Subject: New myoelectric gripper hand for below-elbow wearers

Hello,

We supply prosthetic workshops and need a medium-size myoelectric gripper hand with two fingers and a thumb, for adults who still have two usable forearm muscles. One muscle opens the hand and the other closes it. We'd sell 1,500 sets a year, each with electrodes and a switched battery; the glove is bought separately. It is a middle-priced product, and cost matters more to us than extra functions.

The hand should open to at least 90 mm and close in 1.5 s. Everyday pinch is 30 N at any opening, with a short hard pinch of 60 N, and it should hold a 2 kg object. The grip must stay when the muscle relaxes or the battery dies. A helper must then be able to pull the digits apart with no more than 120 N.

The wearer turns the wrist with the other hand, at least 135° each way. It must stay put under the 2 kg, bear 5 N m at the end of its turn, and let the fitter set its stiffness. Our sockets take a round wrist end of 45 mm, held by four radial M3 screws at 90°, 4.8 mm from its rear face.

Closed, the hand may be 125 mm long from that face and 70 mm across the palm. The whole set may weigh 450 g.

The battery is 7.4 V and must last a 16-hour day with 500 openings and closings. It sits in the socket, at most 25 mm below the socket's outer face. The wearer changes it one-handed and must not be able to fit it the wrong way round. Expect sweat and 0 to 40 °C; skin contacts must pass ISO 10993.

Our maker has a general machine shop, with outside moulders, founders, gear cutters, sheet-metal firms, heat treaters, platers, printers and electronics assemblers.

Regards

# The design

## What the grip asks of the drive

The pads meet 60 mm from the thumb's pivot and 92 mm from the fingers'. Square to the pinch, the levers are 54 and 90 mm. Both sides turn against each other, so one drive must supply both torques. With the hand closed the fingers turn 0.85 times as fast as the thumb. A 60 N pinch therefore needs 60 × (0.054 + 0.85 × 0.090) = 7.8 N m at the thumb. With the thumb some 30° open, though, 8 N m pinches with only about 54 N. I therefore design for 8 × 60 / 54 = 8.9 N m peak and 4.8 N m rated.

## Choices that shape the hand

| Question | Option | Result at the brief's limits |
|---|---|---|
| What moves? | Thumb only | A 90 mm opening at 60 mm radius needs 97° of swing. The thumb then stands out sideways and can't reach round an object |
| | A motor for each side | A second gear motor of the same 69 g takes the set from about 398 to 467 g, and brake and clutch double too |
| | **One motor, sides linked** | 42° of thumb and 39° of finger open 101 mm in 1.2 s |
| Where does the motor lie? | Along the forearm | Motor and brake are 56 mm long and would end 68 mm from the wrist, past the pivots at about 50 |
| | **Across the palm** | 63 mm over cap and nuts |
| What holds the grip? | Motor current | A hard pinch takes 1.71² × 3 Ω = 8.8 W as heat; 7.4 V × 0.75 Ah = 5.6 Wh is gone in under an hour |
| | Self-locking worm | Under 50% efficient, so it roughly halves the pinch |
| | **Two-way roller brake** | Holds with no current |

## From motor to pads

The 10,000 rpm motor drives a 100:1 planetary reducer, then 16:54 teeth at module 0.5 and 11:53 at module 0.8. That makes 1,626:1. At 1.54 A the motor gives 10 mN m, and at half efficiency 10 mN m × 1,626 × 0.5 = 8.1 N m, which is too little. The controller's current limit is therefore 1.71 A: 11.1 mN m × 1,626 × 0.5 = 9.0 N m.

At 8.9 N m the last mesh carries 8.9 / 0.0212 = 420 N on a 4 mm face. With a factor of about 4.4 for the tooth's form and notch, the pinion's roots see 420 / (4 × 0.8) × 4.4 = 580 MPa, so the gears are case-hardened, and then bear about 850 for millions of pinches. Digits pulled apart until the clutch slips put up to 13.4 N m on the thumb, and so about 870 MPa on these roots; a few thousand such pulls may go well over 1,000. One milled frame holds the seats of brake, pinion shaft and thumb shaft, cut in one set-up. It sets both centre distances, 17.5 and 25.6 mm.

A coupler joins a 15 mm crank on the thumb's sector to a 16 mm crank on the fingers. A fan on the pinion shaft meets a pin at both ends of travel, so the thumb can't be driven between the fingers.

## Holding the grip, and letting go

Four rollers wedge at 7° between a cam and a hardened ring. A load from the digits tightens them; the motor first pushes them free, then turns the cam. The wedge depends on the cam's ramps, which are ground and gauged to ±0.005 mm from its journal. Ball bearings each side of the pinion keep tooth load off the reducer's shaft.

A brake that never yields would trap a wearer, so the 54-tooth wheel sits on a greased 20° bronze cone under three disc springs. At 660 N and a friction of 0.1, cone and plate pass 0.1 × 660 × (9.4 / sin 20° + 9.6) = 2.4 N m. The peak grip needs 2.06 N m there, losses included. Each clutch is run in and set on the bench to 2.3 to 2.5 N m. The reducer so never passes more than 2.5 × 16/54 / 0.95 = 0.78 N m, and is ordered for peaks of 0.8.

## A wrist the fitter can set

Two kilograms at the pads, 51 mm off the wrist's axis, twist it with 1.0 N m. A disc spring at 510 N presses a keyed washer on the ring's inner flange: 510 × 0.1 × 2 faces × 16.3 mm = 1.7 N m. A ring nut on the base's hollow neck sets the spring, and a lock plate keeps it in steps of 15°. A lug in an arc groove stops the turn at 155° each way. At 5 N m it takes 5 / 0.020 = 250 N.

## Plates and digits

The side plates are 34 mm apart at the fingers and step in to 14 mm at the thumb, which keeps the thumb's shaft short. The fingers are 11 mm wide at 18 mm pitch, and the 12 mm thumb closes on both. Metal cores carry the load. Closed, the hard pinch reaches 61 × 1.71 / 1.54 = 68 N; 22 mm from the pad, where the thumb's core is only 5 × 5.7 mm, that bends it with 55 MPa, and 7075-T6 bears about 500. The soft covers are moulded over them, because no mould core would draw out round the bends.

The fingers' shaft is ground to 4.90 mm for nominal 5 mm acetal bushes, which close when pressed in and when warm. The thumb's bronze hub closes far less, and runs on 4.96 mm.

## Battery and electrodes

At the current limit throughout, one opening and closing takes 1.71 A × 2.4 s = 1.14 mAh. Five hundred take 570 mAh, and 16 hours of standby at 3 mA take 48. Two 750 mAh cells in series cover that.

The pack's fuse holds 1.75 A at room temperature and less when warm. As the controller chops the current, a stalled motor draws only 1.71² × 3 / 7.4 = 1.2 A from the pack. Hard pinches at 40 °C must still show that the fuse holds.

The pack hooks in by a toe and swings about it. Unlatched, its two contact leaves lift the free end by about 6 mm, so one hand can take it out. Keys stop a reversed pack well proud of its seat.

The electrodes' bars, cable stub and back are bedded in adhesive against sweat.

## Materials and processes at 1,500 a year

| Pieces | Material | Process and what it asks |
|---|---|---|
| Wrist ring, wrist base | 6061-T6 | Turned and milled, anodised |
| Gear frame | 6061-T6 | Milled in three set-ups |
| Side plates | 5052-H32, 2 mm | Laser-cut, joggled with 2 mm bend radii |
| Finger cores; thumb core and coupler | 6061-T6; 7075-T6 | Cut from plate, bores finished |
| Digit covers | TPU | Moulded over the cores |
| Gears, brake cam; brake ring | 16MnCr5; 100Cr6 | Hardened; working seats ground |
| Pivot shafts; crank pin, cross pin, brake driver | 303; 42CrMo4 | Turned from bar |
| Thumb hub, clutch hub | Phosphor bronze | Turned |
| Friction washer, clutch plate; lock plate, clutch nut; stop fan | Phosphor bronze; 304; spring steel | Cut from sheet or strip |
| Wrist bush, finger collar, thrust spacer | Acetal | Turned |
| Housings, battery box, electrode cases | ABS | Moulded with draft |
| Contact bars, 9,000 a year | 316, gold-plated | Metal injection moulded |

Gear motor, ball bearings, rollers, disc springs, cells, switch, plugs and screws are bought.

## Leads, assembly and service

Eight 0.8 mm cores pass through the wrist's 8 mm bore, where a grommet takes any pull. The retainer turns round the neck, so setting the friction twists no wire.

Brake and clutch are built and tested as cartridges. The digits are stacked on the far plate; then the drive goes on, meshed with the hand closed, which times both stops. Near plate, motor cap and wrist follow. The leads are soldered before the controller is potted. Potting makes the controller a replacement item, while the wrist's friction can be reset from behind with the hand off its socket.

## Check against the brief

| Target | Verdict |
|---|---|
| Opening 90 mm | Met: 101 mm between the tips |
| Closing 1.5 s | Met by calculation: 42° at 35°/s takes 1.2 s |
| Pinch 30 N at any opening | To be tested: about 32 N at its lowest, with the thumb some 30° open, if the drive reaches half efficiency |
| Hard pinch 60 N | To be tested: 54 × 1.71 / 1.54 = 60 N at its lowest, with the thumb some 30° open, and 68 N closed, if the drive reaches half efficiency. If it tests below that, the current limit must rise further, and gear motor and fuse have to be recalculated |
| Hold 2 kg | 32 N × 0.6 × 2 = 38 N against 20 N; to be tested with the glove |
| Grip stays without power | To be tested on every brake |
| Digits part at 120 N | 2.5 N m × 53/11 / 0.9 / 0.13 m = 103 N at most; to be tested |
| Wrist 135°, holds 2 kg, settable | Met by calculation: 155°; 1.7 against 1.0 N m; about 0.5 to 2.3 N m, but set below 1.0 it won't hold the 2 kg |
| 5 N m at the wrist's stop | Met by calculation: 250 N on 13.8 mm² is 18 MPa in the lug, which yields in shear at about 160; on its 2.3 × 1.6 mm end it is 68 MPa against 276 |
| Socket fit | Met: 45 mm, four M3 at 4.8 mm; the lock screw's head stands about 1.2 mm behind the rear face, and the buyer has yet to confirm room for it |
| 125 × 70 mm | Met: 112 × 63 mm |
| 450 g | Met by estimate: my budget was 365 g, but the pieces add up to about 398 g |
| 7.4 V, a day's charge | Met by calculation: 618 of 750 mAh; to be tested at 0 °C and with aged cells |
| Battery recess 25 mm | Met with the flange on the socket's outer face: 22 mm. Let in flush, the frame reaches 25.0 mm below its crown and leaves no tolerance, so the fitting instructions must rule that out |
| Battery changed one-handed, one way round | To be tested with wearers |
| Sweat, 0 to 40 °C, ISO 10993 | To be tested |
| One muscle opens, the other closes | Drawn with an electrode and lead for each; the controller's software isn't shown, and has to be tried with wearers |
| Middle price | Not costed; makers' and suppliers' prices have to be added up before release |

Some weak spots stay open. Pulling the thumb alone, square to it at the pad, takes up to about 225 N before the clutch gives, well over the 120 N. I must ask the buyer whether helpers can be told to pull both sides; if not, the hand needs a separate release. Clutch wear of 0.1 mm lowers its slip to about 2.0 N m, under the 2.06 it must pass, so the near plate has to come off and the clutch be reset before it wears that far; a life test must show how often. The mechanism has no seals and relies on the glove; if sweat gets past it in tests, the steel gears need a cover. With no encoder, the controller knows force and end of travel only from motor current.

design.py (build123d, millimetres) builds the pieces and their assembly, and ends with product, the parts list, where each made piece names the folder of its shop programs. Its other words: bodies: what moves as one, the first standing still; joins: how the copies of a body hold; joints: a tree, each at 0 in the pose drawn; after: joints that move first; holds_by: the pair that keeps a setting, or hand, or load; stops: copies that meet at the end of a range; loops: pins that close a linkage; couples: gears, screws, belts and cables; springs: their two ends; cables: drawn only; order: each copy with the way it comes from, and how far; show: about six seconds of the product at work; stands: false if it is held, hung or bolted down; mounted: what a wall, door or bench holds; bends: pressed aside as the other moves; part_of: the larger machine; in_place: wound, tied or threaded where it sits; yearly: how many are made in a year; spec: the ratings, loads, sizes and flows of such a product; turn: leaves its place by turning; drives: what moves each axis; tools: tool points with their payload; unit: two parts of one bought reducer or screw; tolerances: datums, sizes and fits that matter, by piece. Part 1 of 3:

FILE: design.py
"""Three-finger myoelectric hand with one drive, two electrodes and a switched battery."""
import math

from build123d import *


def polar(radius, angle):
    return Vector(radius * math.cos(math.radians(angle)), radius * math.sin(math.radians(angle)))


def heading(v):
    return math.degrees(math.atan2(v.Y, v.X))


def meeting(a, ra, b, rb):
    """The point ra from a and rb from b, left of the line from a to b."""
    d = (b - a).length
    return a + polar(ra, heading(b - a) + math.degrees(math.acos((ra**2 + d**2 - rb**2) / (2 * ra * d))))


# ---------------------------------------------------------------- sizes
# The hand is laid out in side view: X toward the thumb, Y up the forearm from the wrist's rear face,
# and w along the digit axes, toward the near plate. A range of w or z is given as (from, to).
WRIST_HEIGHT = 112.5
FINGER_AXIS, THUMB_AXIS, MOTOR_AXIS = Vector(-22, -50), Vector(35.5, -48), Vector(-0.5, -29.5)
WRIST_TURN, THUMB_OPEN, THUMB_SHUT = 155, 42, -1  # the pads meet at 0, and are pressed together from there to the stop
FINGER_CRANK, THUMB_CRANK = polar(16, -46), polar(15, 95)
CROSS_PIN, CRANK_PIN = FINGER_AXIS + FINGER_CRANK, THUMB_AXIS + THUMB_CRANK
COUPLER_LENGTH = (CROSS_PIN - CRANK_PIN).length

# Gears as (module, teeth, profile shift), 20 degrees
PINION, WHEEL = (0.5, 16, 0.2), (0.5, 54, -0.2)
OUTPUT_PINION, SECTOR = (0.8, 11, 0.35), (0.8, 53, -0.35)
BACKLASH, REDUCER_RATIO = 0.06, 100
SHAFT_AXIS = meeting(MOTOR_AXIS, PINION[0] * (PINION[1] + WHEEL[1]) / 2, THUMB_AXIS, SECTOR[0] * (OUTPUT_PINION[1] + SECTOR[1]) / 2)
FAST_MESH, SLOW_MESH = heading(SHAFT_AXIS - MOTOR_AXIS), heading(SHAFT_AXIS - THUMB_AXIS)

M3, M3_CLEAR, M3_CORE, M2, M2_CLEAR, M2_CORE = 3, 3.4, 2.5, 2, 2.2, 1.6
RUN, PRESS, LEAD_IN = 0.04, 0.03, 0.3  # running play and interference, both on the shaft; the chamfer at a seat's mouth
BEARING_FIT, BEARING_BORE, BEARING_SLIP = 0.005, -0.003, 0.02  # a ball bearing's k5 journal and its own bore (0 to -0.008), off their size; its outer ring slips in
CRANK_PRESS, LOCK_PRESS = 0.02, 0.04  # a ground pin in a hard seat; steel in aluminium, still tight when warm

# Wrist
RING_D, RING_H, RING_BORE, RING_SEAT, RING_LEDGE = 45, 10.2, 36, 30, (-9.5, -6.5)
SOCKET_SCREW_Z, SOCKET_SCREW_SINK = -4.8, 3.4
BASE_D, BASE_Z, SPIGOT_D, SPIGOT_FLATS, SPIGOT_TOP = 44, (-12.5, -10.5), 28, 26, -5.6
SPIGOT_FLATS_Z = RING_LEDGE[1] - 0.2
WASHER_D, WASHER_T = 35, 1
# DIN 2093 C 31.5, 1.85 high when free. At 510 N the greased wrist slips at 1.7 N m (friction 0.1); a turn of the retainer spans 0.5 to 2.3
WRIST_SPRING, WRIST_SPRING_H = (31.5, 16.3, 0.8), 1.45
RETAINER_Z = RING_LEDGE[1] + WASHER_T + WRIST_SPRING_H
NECK_THREAD, NECK_TOP, NECK_RELIEF, NECK_FLATS, NECK_FLATS_Z, LEAD_BORE = (14, 0.75), 0, (12.8, 1.2), 12, -2.2, 8
RETAINER_D, RETAINER_T, RETAINER_PILOT, SPANNER_HOLE = 25, 2.6, 0.8, 2.5
LOCK_PLATE_T, LOCK_PLATE_HOLES, LOCK_SCREW_R = 1, 12, 9.7
LOCK_SCREWS = [polar(LOCK_SCREW_R, a) for a in (0, 180 - 180 / LOCK_PLATE_HOLES)]  # one or the other meets a hole every 15 degrees
SPANNER_HOLES = [polar(LOCK_SCREW_R, a) for a in (90, 270)]
WRIST_SCREWS, WRIST_SCREW_SEAT = [(x, y) for x in (-5.5, 5.5) for y in (-8.5, 8.5)], (6, 2.6)
BASE_DOWELS, DOWEL_D, DOWEL_L = [(9.5, 0), (0, -9.5)], 2, 6  # as (x, w); they let the base on one way round only
STOP_RADIUS, STOP_GROOVE_W, STOP_GROOVE_DEEP = 20, 2.6, 2
STOP_LUG_W, STOP_LUG_H, STOP_LUG_ARC = 2.3, 1.9, 6  # the arc is in degrees each way
GROMMET_L, GROMMET_GRIP, GROMMET_NECK, GROMMET_LIP = 7.6, 3, 6, 2
GROMMET_Z = NECK_TOP - GROMMET_LIP

# Side plates. Both are joggled toward the thumb along one line.
PLATE_T, BEND_R = 2, 2
NEAR_W, FAR_W = 20.5, -13.5  # inner faces
NEAR_JOGGLE, FAR_JOGGLE = (-11, 80), (9, 55)  # step, angle
NEAR_LUG_W, FAR_LUG_W = NEAR_W + NEAR_JOGGLE[0], FAR_W + FAR_JOGGLE[0]
JOGGLE_WAY, JOGGLE_START = -51, -13
NEAR_EDGES = [(-15, 5.5), (-14, 5.5), (-8.5, 5.5), (-7.5, 5.5)]  # the joggle's edges at each bend line
FAR_EDGES = [(-15, 8), (-14.5, 8), (-9, 7), (-7.5, 6.5)]
FINGER_LUG_R, THUMB_LUG_R, STUD_HOLE = 5.3, 5, 3.1
ARCH, LOBE = (5.5, -88.7, -42), (16.2, -30.6, 15.2)
NEAR_BACK = [(-3, -24.6, 9.3), (-70, -3.5, -60)]
FAR_BACK = [(12, -18, 5.3), (-10, -17, 4.3)]
REAR_SCREW, FAR_SCREWS = Vector(1, -19), [Vector(-9.6, -16.3), Vector(9.6, -16.3)]
SLEEVE_D, SLEEVE_SEAT, SLEEVE_L, PLATE_WASHER = 4.5, 3, 4.5, (6, 3.2, 0.5)  # a dowel sleeve round each far screw
WIRE_NOTCH, WIRE_NOTCH_D = MOTOR_AXIS + polar(12.6, 151), 3.6

# Gear frame
WALL_W, BEAM_HALF, BEAM_BOTTOM, SADDLE_D, LEAD_SLOT = (5, 11.5), 13, -20, 23, 8
WALL_R, BOSS_R, STOP_BOSS_R = 12, 6.5, 4
ARM_W, ARM_SEAT = (6.5, NEAR_LUG_W), 3.5  # the arm that carries the thumb's shaft
REDUCER_SCREW_R, REDUCER_SCREW_TURN = 9.5, 45
WALL_THREAD, BEAM_THREAD, FAR_THREAD, REAR_THREAD, FAR_RUN_OUTS = 6.5, 8.7, 8.3, 6.5, (2, 1)  # the beam is tapped right through

MOTOR_D, MOTOR_L, REDUCER_D, REDUCER_L, REDUCER_FACE, REDUCER_PILOT = 24, 19, 22, 19, 3.5, (10, 0.8)
DRIVE_SHAFT_D, DRIVE_FLATS = 6, 4
CAM_BEARING, PINION_BEARING = (6, 12, 3), (4, 8, 2)  # MR126 and MR84, one each side of the pinion: 90 and 115 N when the clutch slips
LOCK_OD, LOCK_NECK, LOCK_W, LOCK_WAIST, LOCK_WINDOW = 15, 14, (4.5, 20.2), 10.6, 3.2  # the neck clears the clutch's disc springs, however they lie on their sleeve
LOCK_BORE = CAM_BEARING[1] + BEARING_SLIP
DRIVER_D, DRIVER_W, DRIVER_SLOT, JAW_LEAD_IN = 11.6, (4.6, 10.5), 7.2, 0.5
CAM_W, CAM_WIDTH, CAM_CREST = (7.5, 10.7), 6.2, 3.8
WINDOW_W = (CAM_W[1] + CAM_BEARING[2], LOCK_W[1] - PINION_BEARING[2])
ROLLER_D, ROLLER_L, ROLLER_ANGLE, WEDGE_ANGLE = 2, 3, 28, 7
ROLLER_R = (LOCK_BORE - ROLLER_D) / 2
RAMP_LIMIT = 0.005  # each way, from the cam's journal: a low ramp lets its roller slip, and a high one jams it
LOCK_SPRING_D, LOCK_SPRING_WIRE = 1.5, 0.15
LOCK_SPRING_L = 2 * polar(ROLLER_R, ROLLER_ANGLE).Y - ROLLER_D
PINION_W, PINION_SEAT, PINION_FLATS = (14.2, 18), 5, 4.2
CAP_D, CAP_W, CAP_WALL, CAP_R, CAP_PLAY = 28.8, (-37, FAR_W - PLATE_T), 1.1, 6, 0.15
CAP_SCREWS, CAP_EAR, CAP_NOTCH = [polar(17, a) for a in (25, 240)], (6, 1.5), (6.8, 3.3)  # ears and notches as (wide, high)

# Pinion shaft, end stops and slip clutch
NEAR_JOURNAL, FAR_JOURNAL, SHAFT_BODY, BUSH_WALL = 6, 4, 7, 1
OUTPUT_PINION_W, FLATS_W = (-4, 0.6), (11.9, 17.6)
CLUTCH_FLATS, CLUTCH_SCREW, CLUTCH_THREAD, CLUTCH_WASHER = 4, 2.5, 5.2, (6, 2.7, 0.5)
STOP_PIN, STOP_PIN_D, STOP_PIN_L = polar(8.4, -95), 3, 6
STOP_LEVER_R, STOP_FAN_R, STOP_FAN_EDGE, STOP_LEVER_T = 5, 9.8, 7, 1.2  # the fan's edges lie so many degrees from the pin's centre at each stop
STOP_PIN_SEAT = WALL_W[1] + STOP_PIN_L - FLATS_W[0] - STOP_LEVER_T
# The wheel sits on a greased bronze cone, under a bronze plate. A nut presses three nested disc springs, DIN 2093 C 20 (1.15 high when free), with about 660 N.
# Once run in, the clutch is set to slip at 2.3 to 2.5 N m, against the 2.06 of the peak grip. The nut reaches that at a friction of 0.08 to 0.14, and 0.1 mm of wear leaves 2.0
WHEEL_W, WHEEL_B, WHEEL_RECESS, WEB_T = 14.1, 3.7, 21, 1.8
CONE_D, CONE_ANGLE, CONE_W = 19.4, 20, (13.4, 15.6)  # the diameter at the wheel's far face
CLUTCH_D, CLUTCH_PLATE_T, CLUTCH_SLEEVE, SLEEVE_FLATS, HUB_END = 20.4, 0.8, 10, 8, 20.1
DISC_SPRING, DISC_SPRING_H, DISC_SPRINGS = (20, 10.2, 0.5), 0.82, 3
SLEEVE_PITCH, SLEEVE_THREAD_W, CLUTCH_NUT_AF, CLUTCH_NUT_T = 0.5, 17.3, 14, 1.5
HUB_W, HUB_SEAT_W, HUB_WELL = FLATS_W[0] + STOP_LEVER_T, FLATS_W[1] + 0.2, CLUTCH_WASHER[0] + 0.5
CLUTCH_PLATE_W = WHEEL_W + WEB_T
SPRING_W = CLUTCH_PLATE_W + CLUTCH_PLATE_T
CLUTCH_NUT_W = SPRING_W + (DISC_SPRINGS - 1) * DISC_SPRING[2] + DISC_SPRING_H

# Digits. Outlines run round circles (x, y, radius) from the digit's own axis; a negative radius is hollow.
MID_W, FINGER_PITCH, FINGER_B, THUMB_B, EDGE_R = 3, 18, 11, 12, 4.2
FINGER_CORE_T, THUMB_CORE_T, COVER_WALL = 4, 5, 3.2
INDEX_W, MIDDLE_W = MID_W + FINGER_PITCH / 2, MID_W - FINGER_PITCH / 2
FINGER_LINE = [(-8.6, 2.1, 4.5), (19.6, -41.4, 6), (45.8, -54.8, 6), (60, -81.1, -20), (70.2, -58, 4.4), (63.6, -57.6, 8), (52.1, -40.5, -6),
               (35.5, -32.4, -5), (25.4, -15.9, -6), (14.6, -13.3, 5), (4.3, 4.1, 4.5)]
THUMB_LINE = [(-1.3, 1.7, 4.5), (-2.6, -18.6, -10), (1.9, -30.9, -12), (17.9, -47.5, 4.5), (17.9, -56.2, 4.4), (54, -45.6, -30), (16, -26.5, 12), (5, 7.9, 4.5)]
FINGER_MOUTH, THUMB_MOUTH = (-58, 2, 8.7), (-40, 3, 6.1)  # way the digit leaves, distance of the mouth, radius of the notch
FINGER_HUB_R, THUMB_HUB_R, CRANK_BOSS_R, NUT_WELL_D = 7, 7, 5, 8.6
THUMB_NECK, THUMB_SHOULDER, PAD = (1.5, -10, -3), (7.3, 2, 2), Vector(51, -106)
PIVOT_D, STUD_L, STUD_PLAIN = 5, 5.3, 1.2
SPACER_D, SPACER_SPIGOT, COLLAR_D, THRUST_D, END_PLAY = 13, 10, 15.4, 9, 0.15
SPACER_BORE, FINGER_BUSH_L = PIVOT_D + 2 * BUSH_WALL, 10
FINGER_RUN = 0.1  # off the finger shaft: its acetal bushes close in the spacer, again under the pressed-on cores, and with warmth
HUB_AF, HUB_FLANGE_D, SECTOR_T, SECTOR_SPAN = 9, 11.2, 4, (-8, 2)  # span in tooth pitches
SECTOR_W = MID_W - THUMB_CORE_T / 2 - SECTOR_T
COUPLER_W, COUPLER_T, COUPLER_B, COUPLER_BOW, COUPLER_NECK = 1.2, 2.5, 5.5, 2, (8, 5)  # the neck's distance from its eye, and its radius
EYE_R, EYE_BORE, EYE_FLANGE = 4.6, 7, 0.5
PIN_D, PIN_COLLAR, CROSS_SPIGOT, CROSS_THREAD, CRANK_SEAT, CRANK_END = 5, 7, 3.5, 3.6, 4, 5.6
CLIP_D, CLIP_T = 4, 0.7  # DIN 6799 4
CLIP_W = COUPLER_W + COUPLER_T + 0.1

# Controller
HOUSING, HOUSING_WALL, HOUSING_AT = (26, 19, 7), 1.1, Vector(-20.5, -22.5)
CONTROL_BOARD, BOARD_T, BOARD_LEDGE = (23.2, 16.2), 0.8, 4
LAMP_SLIT, FAR_BEAD_D, FAR_BEAD_L = (10, 6), 4, 9
POTTING_TOP, PARTS_H = 6.7, 2.55  # the resin's level in the housing, and the height of the board's parts
LEAD_PADS = [(x, y) for y in (6.6, 4.6) for x in (-3, -1, 1, 3)]
MOTOR_PADS = [(-8.5, -0.1), (-8.5, -2.1)]
CORE_D = 0.8

# Battery
FLANGE, FLANGE_T, CROWN = (35, 72), 1.5, 1.5
PACK, PACK_PLAY, PACK_WALL, PACK_BOTTOM, LID_UNDER, LID_PROUD = (29.4, 55), 0.2, 1.2, -19.2, -0.6, 0.6
TUB_WALL, TUB_FLOOR, DRAFT, OVERTRAVEL = 1.4, -22.1, 1, 0.4  # the pack goes that much deeper than the latch holds it
# The pack hooks under the flange by a toe and swings about it; its latch end slopes so far that it clears the frame
TOE, TOE_PLAY, PACK_SWING, PACK_CHAMFER, MOUTH_LEAN = (10, 1.2, 1.4), 0.25, 12, 0.9, 9
PACK_PIVOT = (-PACK[1] / 2 - PACK_PLAY, -FLANGE_T)
RAIL_X, RAIL_Y, KEY_X, KEY = 11, 20, 12.6, [(23.2, TUB_FLOOR), (27, -9)]  # the keys' sloping edge, as (y, z)
LEAD_HOLE, LEAD_Z, WIRE_TRAP_Y, WIRE_TRAP_GAP, WIRE_TRAP_H = 1.8, -21.1, -24.5, 1.45, 1.8
FUSE = (3.9, 1, 9)
LID_TONGUE, GLUE_LINE, SWELL = (0.9, 1.2), 0.05, 0.5  # with the lid's hollow the cells have 1.9 mm to swell
CELLS, CELLS_Y, CELL_BOARD, CELL_RIB = (25, 35, 16), -2.3, (20, 3, 8), (16, 6)  # two 802535 pouches and their board; the rib's y and height
SWITCH_Y, SWITCH_SCREWS, SWITCH_SLOT, SWITCH_TRAVEL = -23.1, 13, (6.6, 3.3), 3
SWITCH_PINS = LID_UNDER - 8
TERMINAL_X, TERMINAL_Y, TERMINAL_D, TERMINAL_HEAD = 6, 19.6, 3, (5, 0.6)
LEAF_B, LEAF_T, LEAF_Y, LEAF_KNEE_Y, LEAF_R, LEAF_HOLE = 6, 0.4, (-24, 21.4), -13, 1, 2.2
LEAF_STUDS_Y, STUD_D, STUD_HEAD = (-21.5, -17), 2, (3.6, 0.6)
LATCH_B, LATCH_WELL_Y, LATCH_FLOOR, LATCH_PIVOT, LATCH_PIN_D, LATCH_SWING = 21, 32, -18.2, (29.6, -15), 1.5, 5.5
LATCH_FRONT, LATCH_T, LATCH_TAB, LATCH_LEDGE, LATCH_SPRING_Z = 27.8, 1.5, (9, 1.3), 0.6, -5
LATCH_HOOK = 10  # the ledge leans so that the pack's push goes through the latch's pivot
LATCH_SPRING_D, LATCH_SPRING_WIRE, LATCH_SPRING_L, LATCH_SPRING_X = 3.5, 0.35, 3.1, 8.7  # two of 2.9 N: the latch gives from 3.6 N at its head
LATCH_SPRING_Y = LATCH_FRONT + 1.1

# Electrodes
CASE, CASE_R, CASE_SPLIT, CASE_BACK, CASE_WALL, CASE_TOP = (16.6, 28.4), 3.6, -5.4, -9, 1.2, 1.8
BAR, BAR_PITCH, BAR_SUNK, BAR_PIN = (10.6, 4, 1.9), 9.2, 0.4, (1.4, 4)
STUB_D, STUB_BORE, STUB_L, STUB_FLANGE = 3.3, 1.9, 10.5, (4.4, 0.9)
AMP_BOARD, SOLDER_ROOM, TRIMMER_HOLE = (13.6, 23.6), 1.1, 2.2  # three bosses hold the board that far off the case, for the lead's joints
AMP_BOARD_Z = -CASE_TOP - SOLDER_ROOM
AMP_PADS, GAIN_TRIMMER = [(x, 6.1) for x in (-2, 0, 2)], (2.8, -4.5)

# Where things hang: the wrist, the hand's side view, and the plane of battery, electrodes and leads
WRIST = Pos(0, 0, WRIST_HEIGHT)
SIDE = WRIST * Plane.XZ.location
BATTERY = WRIST * Pos(4, -55.5, 50) * Rot(113, -49, 10.5)
ELECTRODES = [BATTERY * Pos(34.4, -19.4, -17.8) * Rot(0, 4, -25), BATTERY * Pos(29.5, -51.6, -22.4) * Rot(0, 4, -34.5)]
CONTROLLER = WRIST * Plane((HOUSING_AT.X, 0, HOUSING_AT.Y), x_dir=(0, 1, 0), z_dir=(1, 0, 0)).location
BOARD = CONTROLLER * Pos(0, 0, BOARD_LEDGE + BOARD_T) * Rot(0, 180, 0)
AMPLIFIER = Pos(0, 0, AMP_BOARD_Z) * Rot(0, 180, 0)  # in its electrode
BOTTOM = (Align.CENTER, Align.CENTER, Align.MIN)
TOP = (Align.CENTER, Align.CENTER, Align.MAX)


# ---------------------------------------------------------------- sketches
def belt(circles):
    """The outline of a belt that runs anticlockwise round circles (x, y, radius); radius 0 is a corner."""
    pairs = list(zip(circles, circles[1:] + circles[:1]))
    ways = [heading(d := Vector(b[:2]) - Vector(a[:2])) - math.degrees(math.asin((b[2] - a[2]) / d.length)) for a, b in pairs]
    rim = lambda c, way: Vector(c[:2]) + polar(c[2], way - 90)
    edges = []
    for (a, b), way, onward in zip(pairs, ways, ways[1:] + ways[:1]):
        edges.append(Edge.make_line(rim(a, way), rim(b, way)))
        if b[2]:
            wrap = (onward - way) % 360 if b[2] > 0 else -((way - onward) % 360)
            edges.append(Edge.make_three_point_arc(rim(b, way), rim(b, way + wrap / 2), rim(b, onward)))
    return Face(Wire(edges))


def circle(at, radius=0):
    return (at.X, at.Y, radius)


def polygon(points):
    return Face(Wire.make_polygon(points))


def half_section(points):
    """A turned piece's half section from (diameter, z)."""
    return polygon([(d / 2, 0, z) for d, z in points])


def tube_section(outside, bore, z0, z1, edge=0.0):
    if not edge:
        return half_section([(bore, z0), (outside, z0), (outside, z1), (bore, z1)])
    return half_section([(bore, z0), (outside - 2 * edge, z0), (outside, z0 + edge), (outside, z1 - edge), (outside - 2 * edge, z1), (bore, z1)])


def tip_diameter(gear):
    return gear[0] * (gear[1] + 2 + 2 * gear[2])


def toothed(gear):
    """Involute teeth, with a tooth on +X."""
    module, count, shift = gear
    pitch, pressure = module * count / 2, math.radians(20)
    base, tip, root = pitch * math.cos(pressure), tip_diameter(gear) / 2, pitch - (1.25 - shift) * module
    involute = lambda a: math.tan(a) - a
    thick = module * (math.pi / 2 + 2 * shift * math.tan(pressure)) - BACKLASH
    half = lambda r: math.degrees(thick / (2 * pitch) + involute(pressure) - involute(math.acos(min(base / r, 1))))
    start, edges = max(base, root), []
    flank = [start, start + (tip - start) * 0.4, tip]
    for k in range(count):
        a, b = 360 * k / count, 360 * (k + 1) / count
        edges.append(Edge.make_three_point_arc(*(polar(r, a - half(r)) for r in flank)))
        edges.append(Edge.make_three_point_arc(polar(tip, a - half(tip)), polar(tip, a), polar(tip, a + half(tip))))
        edges.append(Edge.make_three_point_arc(*(polar(r, a + half(r)) for r in flank[::-1])))
        floor = [polar(start, a + half(start)), polar(root, a + half(start)), polar(root, b - half(start)), polar(start, b - half(start))]
        edges += [Edge.make_line(p, q) for p, q in zip(floor, floor[1:]) if (p - q).length > 1e-6]
    return Face(Wire(edges))


def flatted(diameter, across_flats):
    """A round with a flat on +X and on -X."""
    with BuildSketch() as section:
        Circle(diameter / 2)
        Rectangle(across_flats, 2 * diameter, mode=Mode.INTERSECT)
    return section.sketch


def two_flats(across_flats, z0, z1, size=8):
    """What is milled off a round to leave them."""
    with BuildPart() as waste:
        with Locations(*((side * (across_flats + size) / 2, 0, z0) for side in (-1, 1))):
            Box(size, 2 * size, z1 - z0, align=BOTTOM)
    return waste.part


def seat(diameter, depth, point=0.0):
    """A hole down from z = 0 with a lead-in; with point, the drill runs so much deeper."""
    drilled = diameter - 0.2
    end = [(drilled, -depth), (drilled, -depth - point), (0, -depth - point - 0.3 * drilled)] if point else [(0, -depth)]
    with BuildPart() as hole:
        revolve(half_section([(0, 0), (diameter + 2 * LEAD_IN, 0), (diameter, -LEAD_IN), (diameter, -depth), *end]), Axis.Z)
    return hole.part


def hexagon(across_flats, turn=0):
    return [polar(across_flats / math.sqrt(3), turn + 60 * k) for k in range(6)]


def drafted(size, radius, z0, z1, at=(0, 0), draft=DRAFT):
    """A block with round corners that has its size at z0 and narrows toward z1."""
    less = abs(z1 - z0) * math.tan(math.radians(draft))
    with BuildPart() as block:
        with BuildSketch(Plane((*at, z0))):
            RectangleRounded(*size, radius)
        with BuildSketch(Plane((*at, z1))):
            RectangleRounded(size[0] - 2 * less, size[1] - 2 * less, max(radius - less, 0.2))
        loft(ruled=True)
    return block.part


def grown(size, by):
    return (size[0] + 2 * by, size[1] + 2 * by)


def tapped_hole(diameter, depth, run_out=1):
    """A tapped hole down from z = 0: the thread, the tap drill's run-out and its point."""
    core = M3_CORE * diameter / M3
    with BuildPart() as hole:
        revolve(half_section([(0, 0), (diameter, 0), (diameter, -depth), (core, -depth), (core, -depth - run_out), (0, -depth - run_out - 0.18 * core)]), Axis.Z)
    return hole.part


# ---------------------------------------------------------------- wrist
def arc_slot(radius, middle, reach, width, z):
    with BuildSketch(Plane.XY.offset(z)) as slot:
        SlotArc(Edge.make_three_point_arc(*(polar(radius, middle + a) for a in (-reach, 0, reach))), width)
    return slot.sketch


def stop_lug():
    return arc_slot(STOP_RADIUS, -90, STOP_LUG_ARC, STOP_LUG_W, BASE_Z[1])


def stop_groove():
    """The base's lug stands half-way along it."""
    reach = WRIST_TURN + STOP_LUG_ARC - math.degrees((STOP_GROOVE_W - STOP_LUG_W) / 2 / STOP_RADIUS)
    return arc_slot(STOP_RADIUS, -90, reach, STOP_GROOVE_W, -RING_H)


def ring_section():
    return [(RING_BORE + 0.6, 0), (RING_D - 1.2, 0), (RING_D, -0.6), (RING_D, 0.4 - RING_H), (RING_D - 0.8, -RING_H), (RING_BORE, -RING_H), (RING_BORE, RING_LEDGE[0]),
            (RING_SEAT + 0.6, RING_LEDGE[0]), (RING_SEAT, RING_LEDGE[0] + 0.3), (RING_SEAT, RING_LEDGE[1]), (RING_BORE, RING_LEDGE[1]), (RING_BORE, -0.3)]


def make_wrist_ring():
    with BuildPart() as ring:
        revolve(half_section(ring_section()), Axis.Z)
        # Four radial M3 holes take the socket's screws
        with PolarLocations(RING_D / 2, 4), Locations(Pos(0, 0, SOCKET_SCREW_Z) * Rot(0, 90, 0)):
            CounterSinkHole(M3 / 2, SOCKET_SCREW_SINK / 2, (RING_D - RING_BORE) / 2 + 0.5, 90)
        extrude(stop_groove(), STOP_GROOVE_DEEP, dir=(0, 0, 1), mode=Mode.SUBTRACT)
    return ring.part


def base_section(high=BASE_Z[1], relief=NECK_RELIEF[0]):
    """Flange, spigot, and a threaded neck with the seat of the leads' grommet."""
    low, spigot, (neck, pitch), run_out, lip = BASE_Z[0], SPIGOT_D - RUN, NECK_THREAD, SPIGOT_TOP + NECK_RELIEF[1], GROMMET_NECK + 0.2
    return [(LEAD_BORE + 1, low), (BASE_D - 0.8, low), (BASE_D, low + 0.4), (BASE_D, high), (spigot, high), (spigot, SPIGOT_TOP - 0.4), (spigot - 0.8, SPIGOT_TOP),
            (relief, SPIGOT_TOP), (relief, run_out), *[(neck, run_out)] * (relief < neck), (neck, NECK_TOP - 0.7 * pitch), (neck - 1.4 * pitch, NECK_TOP),
            (lip, NECK_TOP), (lip, GROMMET_Z), (LEAD_BORE, GROMMET_Z), (LEAD_BORE, low + 0.5)]


DOWEL_HOLE = (DOWEL_D + 0.05, DOWEL_L / 2 + 0.1, 0.7)  # the dowels are fast in the frame, and slip into the base


def make_wrist_base():
    with BuildPart() as base:
        revolve(half_section(base_section()), Axis.Z)
        # Two flats turn the friction washer with the hand, and two the retainer's lock plate
        add(two_flats(SPIGOT_FLATS, SPIGOT_FLATS_Z, SPIGOT_TOP), mode=Mode.SUBTRACT)
        add(two_flats(NECK_FLATS, NECK_FLATS_Z, NECK_TOP), mode=Mode.SUBTRACT)
        with Locations(*((x, y, SPIGOT_TOP) for x, y in WRIST_SCREWS)):
            CounterBoreHole(M3_CLEAR / 2, WRIST_SCREW_SEAT[0] / 2, WRIST_SCREW_SEAT[1])
        with Locations(*(Pos(x, -w, BASE_Z[0]) * Rot(180, 0, 0) for x, w in BASE_DOWELS)):
            add(seat(*DOWEL_HOLE), mode=Mode.SUBTRACT)
        extrude(stop_lug(), STOP_LUG_H, dir=(0, 0, 1))
    return base.part


def wrist_bush_section():
    high, outside = RING_LEDGE[1] - 0.3 - BASE_Z[1], RING_SEAT - 0.12
    return [(SPIGOT_D + 1, 0), (WASHER_D, 0), (WASHER_D, WASHER_T), (outside, WASHER_T), (outside, high - 0.3), (outside - 0.6, high), (SPIGOT_D, high), (SPIGOT_D, 0.5)]


def make_wrist_bush():
    with BuildPart() as bush:
        revolve(half_section(wrist_bush_section()), Axis.Z)
    return bush.part


def make_friction_washer():
    with BuildPart() as washer:
        Cylinder(WASHER_D / 2, WASHER_T, align=BOTTOM)
        extrude(flatted(SPIGOT_D + 0.3, SPIGOT_FLATS + 0.2), WASHER_T, mode=Mode.SUBTRACT)
    return washer.part


def retainer_section(bore=NECK_THREAD[0]):
    """z = 0 bears on the spring."""
    centring = WRIST_SPRING[1] - 0.2
    return [(bore, -RETAINER_PILOT), (centring - 2 * LEAD_IN, -RETAINER_PILOT), (centring, LEAD_IN - RETAINER_PILOT), (centring, 0), (RETAINER_D - 0.6, 0), (RETAINER_D, 0.3),
            (RETAINER_D, RETAINER_T - 0.3), (RETAINER_D - 0.6, RETAINER_T), (bore, RETAINER_T)]


def make_wrist_retainer():
    """A ring nut, with which the fitter sets the wrist's friction by a pin spanner. It turns clear of the leads, and passes over their sockets."""
    with BuildPart() as retainer:
        revolve(half_section(retainer_section()), Axis.Z)
        for places, diameter in ((LOCK_SCREWS, M2), (SPANNER_HOLES, SPANNER_HOLE)):
            with Locations(*places):
                Hole(diameter / 2, 2 * RETAINER_T)
    return retainer.part


def make_lock_plate():
    """It sits on the neck's flats; one screw through it keeps the retainer as set."""
    with BuildPart() as plate:
        Cylinder(RETAINER_D / 2, LOCK_PLATE_T, align=BOTTOM)
        extrude(flatted(NECK_THREAD[0] + 0.3, NECK_FLATS + 0.2), LOCK_PLATE_T, mode=Mode.SUBTRACT)
        with PolarLocations(LOCK_SCREW_R, LOCK_PLATE_HOLES):
            Hole(M2_CLEAR / 2, 2 * LOCK_PLATE_T)
    return plate.part


# ---------------------------------------------------------------- frame
def on_lug(along, across):
    """A place measured from the thumb axis, along and across the joggle."""
    return THUMB_AXIS + polar(along, JOGGLE_WAY) + polar(across, JOGGLE_WAY + 90)


def joggle_flange(joggle):
    """The straight length between a joggle's two bends, and where the lug begins."""
    step, angle = abs(joggle[0]), math.radians(joggle[1])
    middle = BEND_R + PLATE_T / 2
    straight = (step - 2 * middle * (1 - math.cos(angle))) / math.sin(angle)
    return straight, JOGGLE_START + 2 * middle * math.sin(angle) + straight * math.cos(angle)


def plate_outline(edges, back):
    return belt([circle(FINGER_AXIS, FINGER_LUG_R), ARCH, *(circle(on_lug(JOGGLE_START, e)) for e in edges[0]), LOBE, *back])


def lug_outline(joggle, edges):
    root = joggle_flange(joggle)[1]
    return belt([circle(on_lug(root, edges[-1][1])), circle(on_lug(root, edges[-1][0])), circle(THUMB_AXIS, THUMB_LUG_R)])


def joggle_sections(joggle, edges):
    """Cross-sections through the first bend, the flange and the second bend."""
    way, angle, middle = math.copysign(1, joggle[0]), joggle[1], BEND_R + PLATE_T / 2
    straight, root = joggle_flange(joggle)
    bent = lambda a: Vector(middle * math.sin(math.radians(a)), way * middle * (1 - math.cos(math.radians(a))))
    first, last, steps = Vector(JOGGLE_START, PLATE_T / 2), Vector(root, PLATE_T / 2 + joggle[0]), [k / 4 for k in range(5)]
    zones = [[(first + bent(angle * f), angle * f, f) for f in steps], [(first + bent(angle), angle, 0), (last - bent(angle), angle, 1)],
             [(last - bent(angle * (1 - f)), angle * (1 - f), f) for f in steps]]
    for zone, near, far in zip(zones, edges, edges[1:]):
        faces = []
        for at, slope, f in zone:
            left, right = (a + (b - a) * f for a, b in zip(near, far))
            skins = [at + polar(side * PLATE_T / 2, way * slope + 90) for side in (-1, 1)]
            faces.append(polygon([on_lug(p.X, e) + Vector(0, 0, p.Y) for p, e in zip(skins + skins[::-1], (left, left, right, right))]))
        yield faces


def joggled_plate(joggle, edges, back, holes):
    with BuildPart() as plate:
        extrude(plate_outline(edges, back), PLATE_T, dir=(0, 0, 1))
        for sections in joggle_sections(joggle, edges):
            loft(sections)
        extrude(Pos(0, 0, joggle[0]) * lug_outline(joggle, edges), PLATE_T, dir=(0, 0, 1))
        for at, diameter in [(FINGER_AXIS, STUD_HOLE), (THUMB_AXIS, STUD_HOLE), *holes]:
            with Locations(at):
                Hole(diameter / 2, 20)
    return plate.part


NEAR_HOLES = [(REAR_SCREW, M3_CLEAR)]
FAR_HOLES = [(MOTOR_AXIS, MOTOR_D + 0.3), (WIRE_NOTCH, WIRE_NOTCH_D), (SHAFT_AXIS, FAR_JOURNAL + 2 * BUSH_WALL), *((at, SLEEVE_D) for at in FAR_SCREWS)]
FAR_THREADS = [MOTOR_AXIS + at for at in CAP_SCREWS]


def make_near_plate():
    return joggled_plate(NEAR_JOGGLE, NEAR_EDGES, NEAR_BACK, NEAR_HOLES)


def make_far_plate():
    return joggled_plate(FAR_JOGGLE, FAR_EDGES, FAR_BACK, [*FAR_HOLES, *((at, M2) for at in FAR_THREADS)])


def make_plate_spacer():
    with BuildPart() as spacer:
        revolve(tube_section(6, 3.2, 0, NEAR_W - WALL_W[1], 0.3), Axis.Z)
    return spacer.part


def wall_outline():
    return belt([(1.5 - BEAM_HALF, BASE_Z[0] - 1.5, 1.5), circle(MOTOR_AXIS, WALL_R), circle(SHAFT_AXIS + STOP_PIN, STOP_BOSS_R), circle(SHAFT_AXIS, BOSS_R),
                 (BEAM_HALF + 4, BEAM_BOTTOM + 0.5, -4), (BEAM_HALF - 1.5, BASE_Z[0] - 1.5, 1.5)])


def arm_outline():
    return belt([circle(SHAFT_AXIS, BOSS_R), circle(SHAFT_AXIS + STOP_PIN, STOP_BOSS_R), circle(THUMB_AXIS, THUMB_LUG_R)])


def beam_outline():
    """Behind the wall only a beam stays, as a saddle over the reducer."""
    with BuildSketch() as beam:
        with Locations((0, (BASE_Z[0] + BEAM_BOTTOM) / 2)):
            RectangleRounded(2 * BEAM_HALF, BASE_Z[0] - BEAM_BOTTOM, 1.5)
        with Locations(MOTOR_AXIS):
            Circle(SADDLE_D / 2, mode=Mode.SUBTRACT)
    return beam.sketch


def pad_outline():
    """The reducer's seat, which stands out of the wall under the beam."""
    return belt([(1.5 - BEAM_HALF, BASE_Z[0] - 1.5, 1.5), circle(MOTOR_AXIS, WALL_R), (BEAM_HALF - 3, BASE_Z[0] - 2, 1.5)])


def lead_slot():
    """The leads turn from the wrist's bore to the controller through it."""
    with BuildSketch(Plane.XZ.offset(-BASE_Z[0])) as slot:
        SlotCenterToCenter(BEAM_HALF, LEAD_SLOT)
    return Pos(-BEAM_HALF / 2, 0, 0) * slot.sketch


def reducer_screws():
    return [polar(REDUCER_SCREW_R, REDUCER_SCREW_TURN + 120 * k) for k in range(3)]


def make_gear_frame():
    """It carries the seats of backlock, pinion shaft and thumb shaft, and so sets both centre distances."""
    near = lambda at, w=WALL_W[1]: Pos(at.X, at.Y, w)
    wall = WALL_W[1] - REDUCER_FACE
    with BuildPart() as frame:
        extrude(Pos(0, 0, WALL_W[0]) * wall_outline(), WALL_W[1] - WALL_W[0], dir=(0, 0, 1))
        extrude(Pos(0, 0, REDUCER_FACE) * pad_outline(), WALL_W[0] - REDUCER_FACE, dir=(0, 0, 1))
        extrude(Pos(0, 0, FAR_W) * beam_outline(), WALL_W[0] - FAR_W, dir=(0, 0, 1))
        extrude(Pos(0, 0, ARM_W[0]) * arm_outline(), ARM_W[1] - ARM_W[0], dir=(0, 0, 1))
        extrude(lead_slot(), BASE_Z[0] - BEAM_BOTTOM, dir=(0, -1, 0), mode=Mode.SUBTRACT)
        for at, diameter, depth in [(MOTOR_AXIS, LOCK_OD, WALL_W[1] - LOCK_W[0]), (SHAFT_AXIS, NEAR_JOURNAL + 2 * BUSH_WALL, wall), (SHAFT_AXIS + STOP_PIN, STOP_PIN_D, STOP_PIN_SEAT)]:
            with Locations(near(at)):
                add(seat(diameter, depth), mode=Mode.SUBTRACT)
        for at, diameter in [(MOTOR_AXIS, REDUCER_PILOT[0]), (THUMB_AXIS, ARM_SEAT), *((MOTOR_AXIS + p, M2_CLEAR) for p in reducer_screws())]:
            with Locations(near(at)):
                Cylinder(diameter / 2, wall, align=TOP, mode=Mode.SUBTRACT)
        for at, w, diameter in [(MOTOR_AXIS, REDUCER_FACE, REDUCER_PILOT[0]), (SHAFT_AXIS, WALL_W[0], NEAR_JOURNAL + 2 * BUSH_WALL)]:
            with Locations(near(at, w) * Rot(180, 0, 0)):
                add(seat(diameter, 2 * LEAD_IN), mode=Mode.SUBTRACT)
        for x, w in WRIST_SCREWS:
            with Locations(Pos(x, BASE_Z[0], w) * Rot(-90, 0, 0)):
                add(tapped_hole(M3, WALL_THREAD if w > WALL_W[0] else BEAM_THREAD), mode=Mode.SUBTRACT)
        with Locations(*(Pos(x, BASE_Z[0], w) * Rot(-90, 0, 0) for x, w in BASE_DOWELS)):
            add(seat(DOWEL_D, DOWEL_L / 2, DOWEL_HOLE[2]), mode=Mode.SUBTRACT)
        for at, run_out in zip(FAR_SCREWS, FAR_RUN_OUTS):
            with Locations(near(at, FAR_W) * Rot(180, 0, 0)):
                add(seat(SLEEVE_D, SLEEVE_SEAT), mode=Mode.SUBTRACT)
                add(tapped_hole(M3, FAR_THREAD, run_out), mode=Mode.SUBTRACT)
        with Locations(near(REAR_SCREW)):
            add(tapped_hole(M3, REAR_THREAD), mode=Mode.SUBTRACT)
    return frame.part


# ---------------------------------------------------------------- digits
def mouth_cut(mouth):
    """Opens a cover round its hub; both halves have draft from the parting."""
    way, distance, notch = mouth
    with BuildPart() as cut:
        revolve(half_section([(0, -8), (2 * notch + 0.4, -8), (2 * notch, 0), (2 * notch + 0.4, 8), (0, 8)]), Axis.Z)
        with BuildSketch(Plane.XZ.rotated((0, 0, way))):
            Polygon((-20, -8), (distance + 0.2, -8), (distance, 0), (distance + 0.2, 8), (-20, 8), align=None)
        extrude(amount=25, both=True)
    return cut.part


def core_line(line):
    return [(x, y, r - COVER_WALL) for x, y, r in line]


def finger_core_outline():
    return belt([(0, 0, FINGER_HUB_R), *core_line(FINGER_LINE[1:-2]), circle(FINGER_CRANK, CRANK_BOSS_R)])


def make_finger_core():
    with BuildPart() as core:
        extrude(finger_core_outline(), FINGER_CORE_T / 2, both=True)
        Hole(SPACER_SPIGOT / 2)
        with Locations(FINGER_CRANK):
            Hole(CROSS_SPIGOT / 2)
    return core.part


def nut_wells():
    with BuildPart() as wells:
        with Locations(FINGER_CRANK):
            with Locations(Pos(0, 0, FINGER_CORE_T / 2), Rot(180, 0, 0) * Pos(0, 0, FINGER_CORE_T / 2)):
                Cone(NUT_WELL_D / 2, NUT_WELL_D / 2 + 0.15, FINGER_B / 2, align=BOTTOM)
    return wells.part


# The soft covers grip by friction (0.6 or more); they are moulded on their cores, as no mould core draws out round the bends
def make_finger_cover():
    with BuildPart() as cover:
        extrude(belt(FINGER_LINE), FINGER_B / 2, both=True)
        fillet(cover.faces().filter_by(Plane.XY).edges(), EDGE_R)
        add(mouth_cut(FINGER_MOUTH), mode=Mode.SUBTRACT)
        add(nut_wells(), mode=Mode.SUBTRACT)
        extrude(finger_core_outline(), FINGER_CORE_T / 2, both=True, mode=Mode.SUBTRACT)
    return cover.part


def thumb_core_outline():
    return belt([(0, 0, THUMB_HUB_R), THUMB_NECK, *core_line(THUMB_LINE[2:-1]), THUMB_SHOULDER])


def make_thumb_core():
    with BuildPart() as core:
        extrude(thumb_core_outline(), THUMB_CORE_T / 2, both=True)
        extrude(polygon(hexagon(HUB_AF)), THUMB_CORE_T, both=True, mode=Mode.SUBTRACT)
    return core.part


def make_thumb_cover():
    with BuildPart() as cover:
        extrude(belt(THUMB_LINE), THUMB_B / 2, both=True)
        fillet(cover.faces().filter_by(Plane.XY).edges(), EDGE_R)
        add(mouth_cut(THUMB_MOUTH), mode=Mode.SUBTRACT)
        # Room for the sector's hub
        with Locations((0, 0, -THUMB_CORE_T / 2)):
            Cone(THUMB_HUB_R + 0.5, THUMB_HUB_R + 0.3, THUMB_B / 2, align=TOP, mode=Mode.SUBTRACT)
        extrude(thumb_core_outline(), THUMB_CORE_T / 2, both=True, mode=Mode.SUBTRACT)
    return cover.part


def pivot_section(length, spigot=0.0, play=RUN):
    """A shaft between two plates, with an M3 stud at each end; the thumb's passes the frame's arm with a spigot."""
    stud = [(M3, 0), (M3, 0.35 - STUD_L), (M3 - 0.7, -STUD_L), (0, -STUD_L)]
    end, near = [(PIVOT_D - play, 0.3), (PIVOT_D - play - 0.6, 0), *stud], stud[1:]
    if not spigot:
        return end[::-1] + [(d, length - z) for d, z in end]
    step = [(PIVOT_D - play, spigot + 0.15), (PIVOT_D - play - 0.3, spigot), (ARM_SEAT - 0.02, spigot), (ARM_SEAT - 0.02, 0.5), (M3, 0.2)]
    return end[::-1] + [(d, length - z) for d, z in step + near]


def make_finger_shaft():
    with BuildPart() as shaft:
        revolve(half_section(pivot_section(NEAR_W - FAR_W, play=FINGER_RUN)), Axis.Z)
    return shaft.part


def make_thumb_shaft():
    with BuildPart() as shaft:
        revolve(half_section(pivot_section(NEAR_LUG_W - FAR_LUG_W, ARM_W[1] - ARM_W[0])), Axis.Z)
    return shaft.part


def finger_spacer_section():
    inner, outer = (FINGER_PITCH - FINGER_CORE_T) / 2, (FINGER_PITCH + FINGER_CORE_T) / 2
    end = [(SPACER_D, inner), (SPACER_SPIGOT + PRESS, inner), (SPACER_SPIGOT + PRESS, outer - 0.3), (SPACER_SPIGOT - 0.6, outer), (SPACER_BORE + 2 * LEAD_IN, outer), (SPACER_BORE, outer - LEAD_IN)]
    return [(d, -z) for d, z in end[::-1]] + end


def make_finger_spacer():
    with BuildPart() as spacer:
        revolve(half_section(finger_spacer_section()), Axis.Z)
    return spacer.part


COLLAR_W = INDEX_W + FINGER_CORE_T / 2 + END_PLAY
THRUST_L = MIDDLE_W - FINGER_CORE_T / 2 - BUSH_WALL - END_PLAY - FAR_W


def collar_section():
    long = NEAR_W - COLLAR_W
    return [(PIVOT_D + 0.1, BUSH_WALL), (THRUST_D + 0.5, BUSH_WALL), (THRUST_D + 0.5, 0), (COLLAR_D - 0.8, 0), (COLLAR_D, 0.4), (COLLAR_D, long - 3.4), (COLLAR_D - 1.2, long - 2.2), (2 * FINGER_LUG_R + 0.4, long - 1.2),
            (2 * FINGER_LUG_R + 0.4, long), (PIVOT_D + 0.1, long)]


def make_finger_collar():
    with BuildPart() as collar:
        revolve(half_section(collar_section()), Axis.Z)
    return collar.part


def make_thrust_spacer():
    with BuildPart() as spacer:
        revolve(tube_section(THRUST_D, PIVOT_D + 0.1, 0, THRUST_L, 0.3), Axis.Z)
    return spacer.part


THUMB_HUB_L = ARM_W[0] - FAR_LUG_W - 2 * END_PLAY
THUMB_HUB_FLANGE = ARM_W[0] - END_PLAY - MID_W - THUMB_CORE_T / 2


def thumb_hub_section():
    body, across = THUMB_HUB_L - THUMB_HUB_FLANGE, 2 * (HUB_AF + PRESS) / math.sqrt(3) + 0.4
    return [(PIVOT_D, 0), (HUB_AF - 0.4, 0), (across, 0.9), (across, body), (HUB_FLANGE_D, body), (HUB_FLANGE_D, THUMB_HUB_L - 0.3), (HUB_FLANGE_D - 0.6, THUMB_HUB_L), (PIVOT_D, THUMB_HUB_L)]


def make_thumb_hub():
    """The thumb's bearing; its hexagon carries the torque from the sector to the core, up to the 13 N m at which the clutch lets the thumb be prised open."""
    with BuildPart() as hub:
        revolve(half_section(thumb_hub_section()), Axis.Z)
        with BuildSketch():
            Circle(HUB_FLANGE_D)
            Polygon(*hexagon(HUB_AF + PRESS), align=None, mode=Mode.SUBTRACT)
        extrude(amount=THUMB_HUB_L - THUMB_HUB_FLANGE, mode=Mode.SUBTRACT)
    return hub.part


def sector_outline():
    """The blank, with +X toward the pinion when the hand is closed. It ends in two tooth gaps."""
    tip = tip_diameter(SECTOR) / 2
    ends = [(k + math.copysign(0.5, k)) * 360 / SECTOR[1] for k in SECTOR_SPAN]
    with BuildSketch() as blank:
        add(belt([(0, 0, THUMB_HUB_R), circle(polar(tip - 2, ends[0])), circle(polar(tip + 6, ends[0])), circle(polar(tip + 6, ends[1])), circle(polar(tip - 2, ends[1]))]))
        Circle(tip, mode=Mode.INTERSECT)
    return blank.sketch


SECTOR_CRANK = polar(THUMB_CRANK.length, heading(THUMB_CRANK) - SLOW_MESH)


def make_sector():
    with BuildPart() as sector:
        with BuildSketch():
            add(sector_outline())
            add(toothed(SECTOR), mode=Mode.INTERSECT)
            Polygon(*hexagon(HUB_AF, -SLOW_MESH), align=None, mode=Mode.SUBTRACT)
            with Locations(SECTOR_CRANK):
                Circle(CRANK_SEAT / 2, mode=Mode.SUBTRACT)
        extrude(amount=SECTOR_T)
    return sector.part


def coupler_outline():
    """It bows toward the wrist, to keep out of the palm, and is necked where it passes the output pinion."""
    middle, radius, (neck, hollow) = COUPLER_LENGTH / 2, 20, COUPLER_NECK
    centre = COUPLER_BOW - radius
    return belt([(0, 0, EYE_R), (middle, centre, COUPLER_B / 2 - radius), (COUPLER_LENGTH, 0, EYE_R), (COUPLER_LENGTH - neck, COUPLER_B / 2 + hollow, -hollow),
                 (middle, centre, COUPLER_B / 2 + radius)])


def make_coupler():
    with BuildPart() as coupler:
        extrude(coupler_outline(), COUPLER_T, dir=(0, 0, 1))
        with Locations(*(Pos(x, 0) * Rot(180, 0, 0) for x in (0, COUPLER_LENGTH))):
            add(seat(EYE_BORE, COUPLER_T), mode=Mode.SUBTRACT)
    return coupler.part


def clip_groove():
    return [(PIN_D - RUN, CLIP_W), (CLIP_D, CLIP_W), (CLIP_D, CLIP_W + CLIP_T + 0.05), (PIN_D - RUN, CLIP_W + CLIP_T + 0.05)]

def cross_pin_section():
    """Ties the two fingers together and carries the coupler; z is w."""
    stud = [(CROSS_SPIGOT - 0.02, 0), (CROSS_SPIGOT - 0.02, 2.4), (M3, 2.7), (M3, FINGER_CORE_T + 2.65), (M3 - 0.7, FINGER_CORE_T + 3), (0, FINGER_CORE_T + 3)]
    far, near = MIDDLE_W + FINGER_CORE_T / 2, INDEX_W - FINGER_CORE_T / 2
    return [*((d, far - z) for d, z in stud[::-1]), (PIN_COLLAR, far), (PIN_COLLAR, COUPLER_W - EYE_FLANGE - 0.1), (PIN_D - RUN, COUPLER_W - EYE_FLANGE - 0.1), *clip_groove(),
            (PIN_D - RUN, near), *((d, near + z) for d, z in stud)]


def make_cross_pin():
    with BuildPart() as pin:
        revolve(half_section(cross_pin_section()), Axis.Z)
    return pin.part


def crank_pin_section():
    face = SECTOR_W + SECTOR_T
    return [(0, SECTOR_W), (CRANK_SEAT - 0.6, SECTOR_W), (CRANK_SEAT + CRANK_PRESS, SECTOR_W + 0.4), (CRANK_SEAT + CRANK_PRESS, face), (PIN_D - RUN, face), *clip_groove(),
            (PIN_D - RUN, CRANK_END - 0.3), (PIN_D - RUN - 0.6, CRANK_END), (0, CRANK_END)]


def make_crank_pin():
    with BuildPart() as pin:
        revolve(half_section(crank_pin_section()), Axis.Z)
    return pin.part


# ---------------------------------------------------------------- gears, backlock and clutch; z is w
def pinion_shaft_section():
    far, near, tip = FAR_JOURNAL - RUN, NEAR_JOURNAL - RUN, tip_diameter(OUTPUT_PINION)
    low, high, end = FAR_W + BUSH_WALL + END_PLAY, WALL_W[0] - BUSH_WALL - END_PLAY, FAR_W - PLATE_T
    return [(0, end), (far - 0.8, end), (far, end + 0.4), (far, low), (SHAFT_BODY, low), (SHAFT_BODY, OUTPUT_PINION_W[0]), (tip, OUTPUT_PINION_W[0]), (tip, OUTPUT_PINION_W[1]),
            (SHAFT_BODY, OUTPUT_PINION_W[1]), (SHAFT_BODY, high), (near, high), (near, FLATS_W[1] - 0.3), (near - 0.6, FLATS_W[1]), (0, FLATS_W[1])]


def make_pinion_shaft():
    with BuildPart() as shaft:
        revolve(half_section(pinion_shaft_section()), Axis.Z)
        with BuildSketch(Plane.XY.offset(OUTPUT_PINION_W[0])):
            Circle(tip_diameter(OUTPUT_PINION))
            add(toothed(OUTPUT_PINION), mode=Mode.SUBTRACT)
        extrude(amount=OUTPUT_PINION_W[1] - OUTPUT_PINION_W[0], mode=Mode.SUBTRACT)
        # Two flats carry the stop lever and the clutch's hub; a screw in the end draws both tight on the shoulder
        add(two_flats(CLUTCH_FLATS, *FLATS_W), mode=Mode.SUBTRACT)
        with Locations((0, 0, FLATS_W[1])):
            add(tapped_hole(CLUTCH_SCREW, CLUTCH_THREAD), mode=Mode.SUBTRACT)
    return shaft.part


def cone(w):
    """The clutch's cone has this diameter at w."""
    return CONE_D - 2 * (w - WHEEL_W) * math.tan(math.radians(CONE_ANGLE))


def wheel_section():
    return [(CONE_D, 0), (tip_diameter(WHEEL), 0), (tip_diameter(WHEEL), WHEEL_B), (WHEEL_RECESS, WHEEL_B), (WHEEL_RECESS, WEB_T), (cone(CLUTCH_PLATE_W), WEB_T)]


def make_clutch_wheel():
    with BuildPart() as wheel:
        revolve(half_section(wheel_section()), Axis.Z)
        extrude(toothed(WHEEL), WHEEL_B, dir=(0, 0, 1), mode=Mode.INTERSECT)
    return wheel.part


CLUTCH_HOLE, CUT_HOLE = (NEAR_JOURNAL + 0.05, CLUTCH_FLATS + 0.06), (NEAR_JOURNAL + 0.15, CLUTCH_FLATS + 0.14)  # broached, laser-cut


def make_stop_lever():
    """The pinion shaft makes less than a turn. One hollow of this fan meets the stop pin when the hand is open, the other before the thumb can wedge between the fingers."""
    shut, wide_open = (heading(STOP_PIN) - SLOW_MESH + angle * SECTOR[1] / OUTPUT_PINION[1] for angle in (THUMB_SHUT, THUMB_OPEN))
    first, last, root = wide_open + STOP_FAN_EDGE, shut + 360 - STOP_FAN_EDGE, STOP_PIN.length - STOP_PIN_D / 2 - 0.3
    corners = [(root, first), (2 * STOP_FAN_R, first), (2 * STOP_FAN_R, (first + last) / 2), (2 * STOP_FAN_R, last), (root, last)]
    with BuildPart() as lever:
        with BuildSketch():
            add(belt([(0, 0, STOP_LEVER_R), *(circle(polar(*corner)) for corner in corners)]))
            Circle(STOP_FAN_R, mode=Mode.INTERSECT)
            with Locations(*(polar(STOP_PIN.length, angle) for angle in (shut, wide_open))):
                Circle(STOP_PIN_D / 2 + PRESS, mode=Mode.SUBTRACT)
            add(flatted(*CUT_HOLE), mode=Mode.SUBTRACT)
        extrude(amount=STOP_LEVER_T)
    return lever.part


def clutch_hub_section():
    (low, high), rim = CONE_W, WHEEL_W - 0.25
    return [(CLUTCH_FLATS, HUB_W), (CLUTCH_SLEEVE, HUB_W), (CLUTCH_SLEEVE, low), (cone(rim), low), (cone(rim), rim), (cone(high), high), (CLUTCH_SLEEVE, high),
            (CLUTCH_SLEEVE, HUB_END - LEAD_IN), (CLUTCH_SLEEVE - 2 * LEAD_IN, HUB_END), (HUB_WELL, HUB_END), (HUB_WELL, HUB_SEAT_W), (CLUTCH_FLATS, HUB_SEAT_W)]


def make_clutch_hub():
    """The cone passes three quarters of the torque; two flats on the threaded sleeve take the plate's share, and so keep it from the nut."""
    with BuildPart() as hub:
        revolve(half_section(clutch_hub_section()), Axis.Z)
        add(two_flats(SLEEVE_FLATS, CONE_W[1], HUB_END), mode=Mode.SUBTRACT)
        extrude(flatted(*CLUTCH_HOLE), HUB_END, mode=Mode.SUBTRACT)
    return hub.part


def make_clutch_plate():
    with BuildPart() as plate:
        Cylinder(CLUTCH_D / 2, CLUTCH_PLATE_T, align=BOTTOM)
        extrude(flatted(CLUTCH_SLEEVE + 0.2, SLEEVE_FLATS + 0.2), CLUTCH_PLATE_T, mode=Mode.SUBTRACT)
    return plate.part


def make_clutch_nut():
    with BuildPart() as nut:
        with BuildSketch():
            Polygon(*hexagon(CLUTCH_NUT_AF), align=None)
            Circle(CLUTCH_SLEEVE / 2, mode=Mode.SUBTRACT)
        extrude(amount=CLUTCH_NUT_T)
    return nut.part


DRIVE_HOLE, PINION_HOLE = (DRIVE_SHAFT_D + 0.1, DRIVE_FLATS + 0.1), (PINION_SEAT + RUN, PINION_FLATS + RUN)


def make_drive_pinion():
    with BuildPart() as pinion:
        extrude(toothed(PINION), PINION_W[1] - PINION_W[0], dir=(0, 0, 1))
        extrude(flatted(*PINION_HOLE), PINION_W[1] - PINION_W[0], mode=Mode.SUBTRACT)
    return pinion.part


def lock_ring_section():
    (low, high), outside, end = LOCK_W, LOCK_OD + LOCK_PRESS, PINION_BEARING[1] + BEARING_SLIP
    return [(LOCK_BORE + 2 * LEAD_IN, low), (outside - 0.7, low), (outside, low + 0.6), (outside, WALL_W[1] - 0.3), (LOCK_NECK, WALL_W[1]), (LOCK_NECK, high - 0.3), (LOCK_NECK - 0.6, high),
            (end, high), (end, WINDOW_W[1] + LEAD_IN), (end + 2 * LEAD_IN, WINDOW_W[1]), (LOCK_WAIST, WINDOW_W[1]), (LOCK_WAIST, WINDOW_W[0]), (LOCK_BORE, WINDOW_W[0]), (LOCK_BORE, low + LEAD_IN)]


def make_backlock_ring():
    """The rollers' race and the seats of both bearings; the clutch's wheel meshes through the window."""
    with BuildPart() as ring:
        revolve(half_section(lock_ring_section()), Axis.Z)
        with Locations((LOCK_WINDOW + LOCK_OD / 2, 0, WINDOW_W[0])):
            Box(LOCK_OD, LOCK_OD, WINDOW_W[1] - WINDOW_W[0], align=BOTTOM, mode=Mode.SUBTRACT)
    return ring.part


RAMP = ROLLER_R * math.cos(math.radians(WEDGE_ANGLE)) - ROLLER_D / 2  # from the axis


def cam_corners(apothem=RAMP):
    """A bar with a roof at each end; each slope wedges one roller against the ring."""
    slope = math.radians(ROLLER_ANGLE - WEDGE_ANGLE)
    eaves, ridge = (CAM_WIDTH / 2, (apothem - CAM_WIDTH / 2 * math.sin(slope)) / math.cos(slope)), ((apothem - CAM_CREST * math.cos(slope)) / math.sin(slope), CAM_CREST)
    end = [eaves, ridge, (-ridge[0], ridge[1]), (-eaves[0], eaves[1])]
    return end + [(-x, -y) for x, y in end]
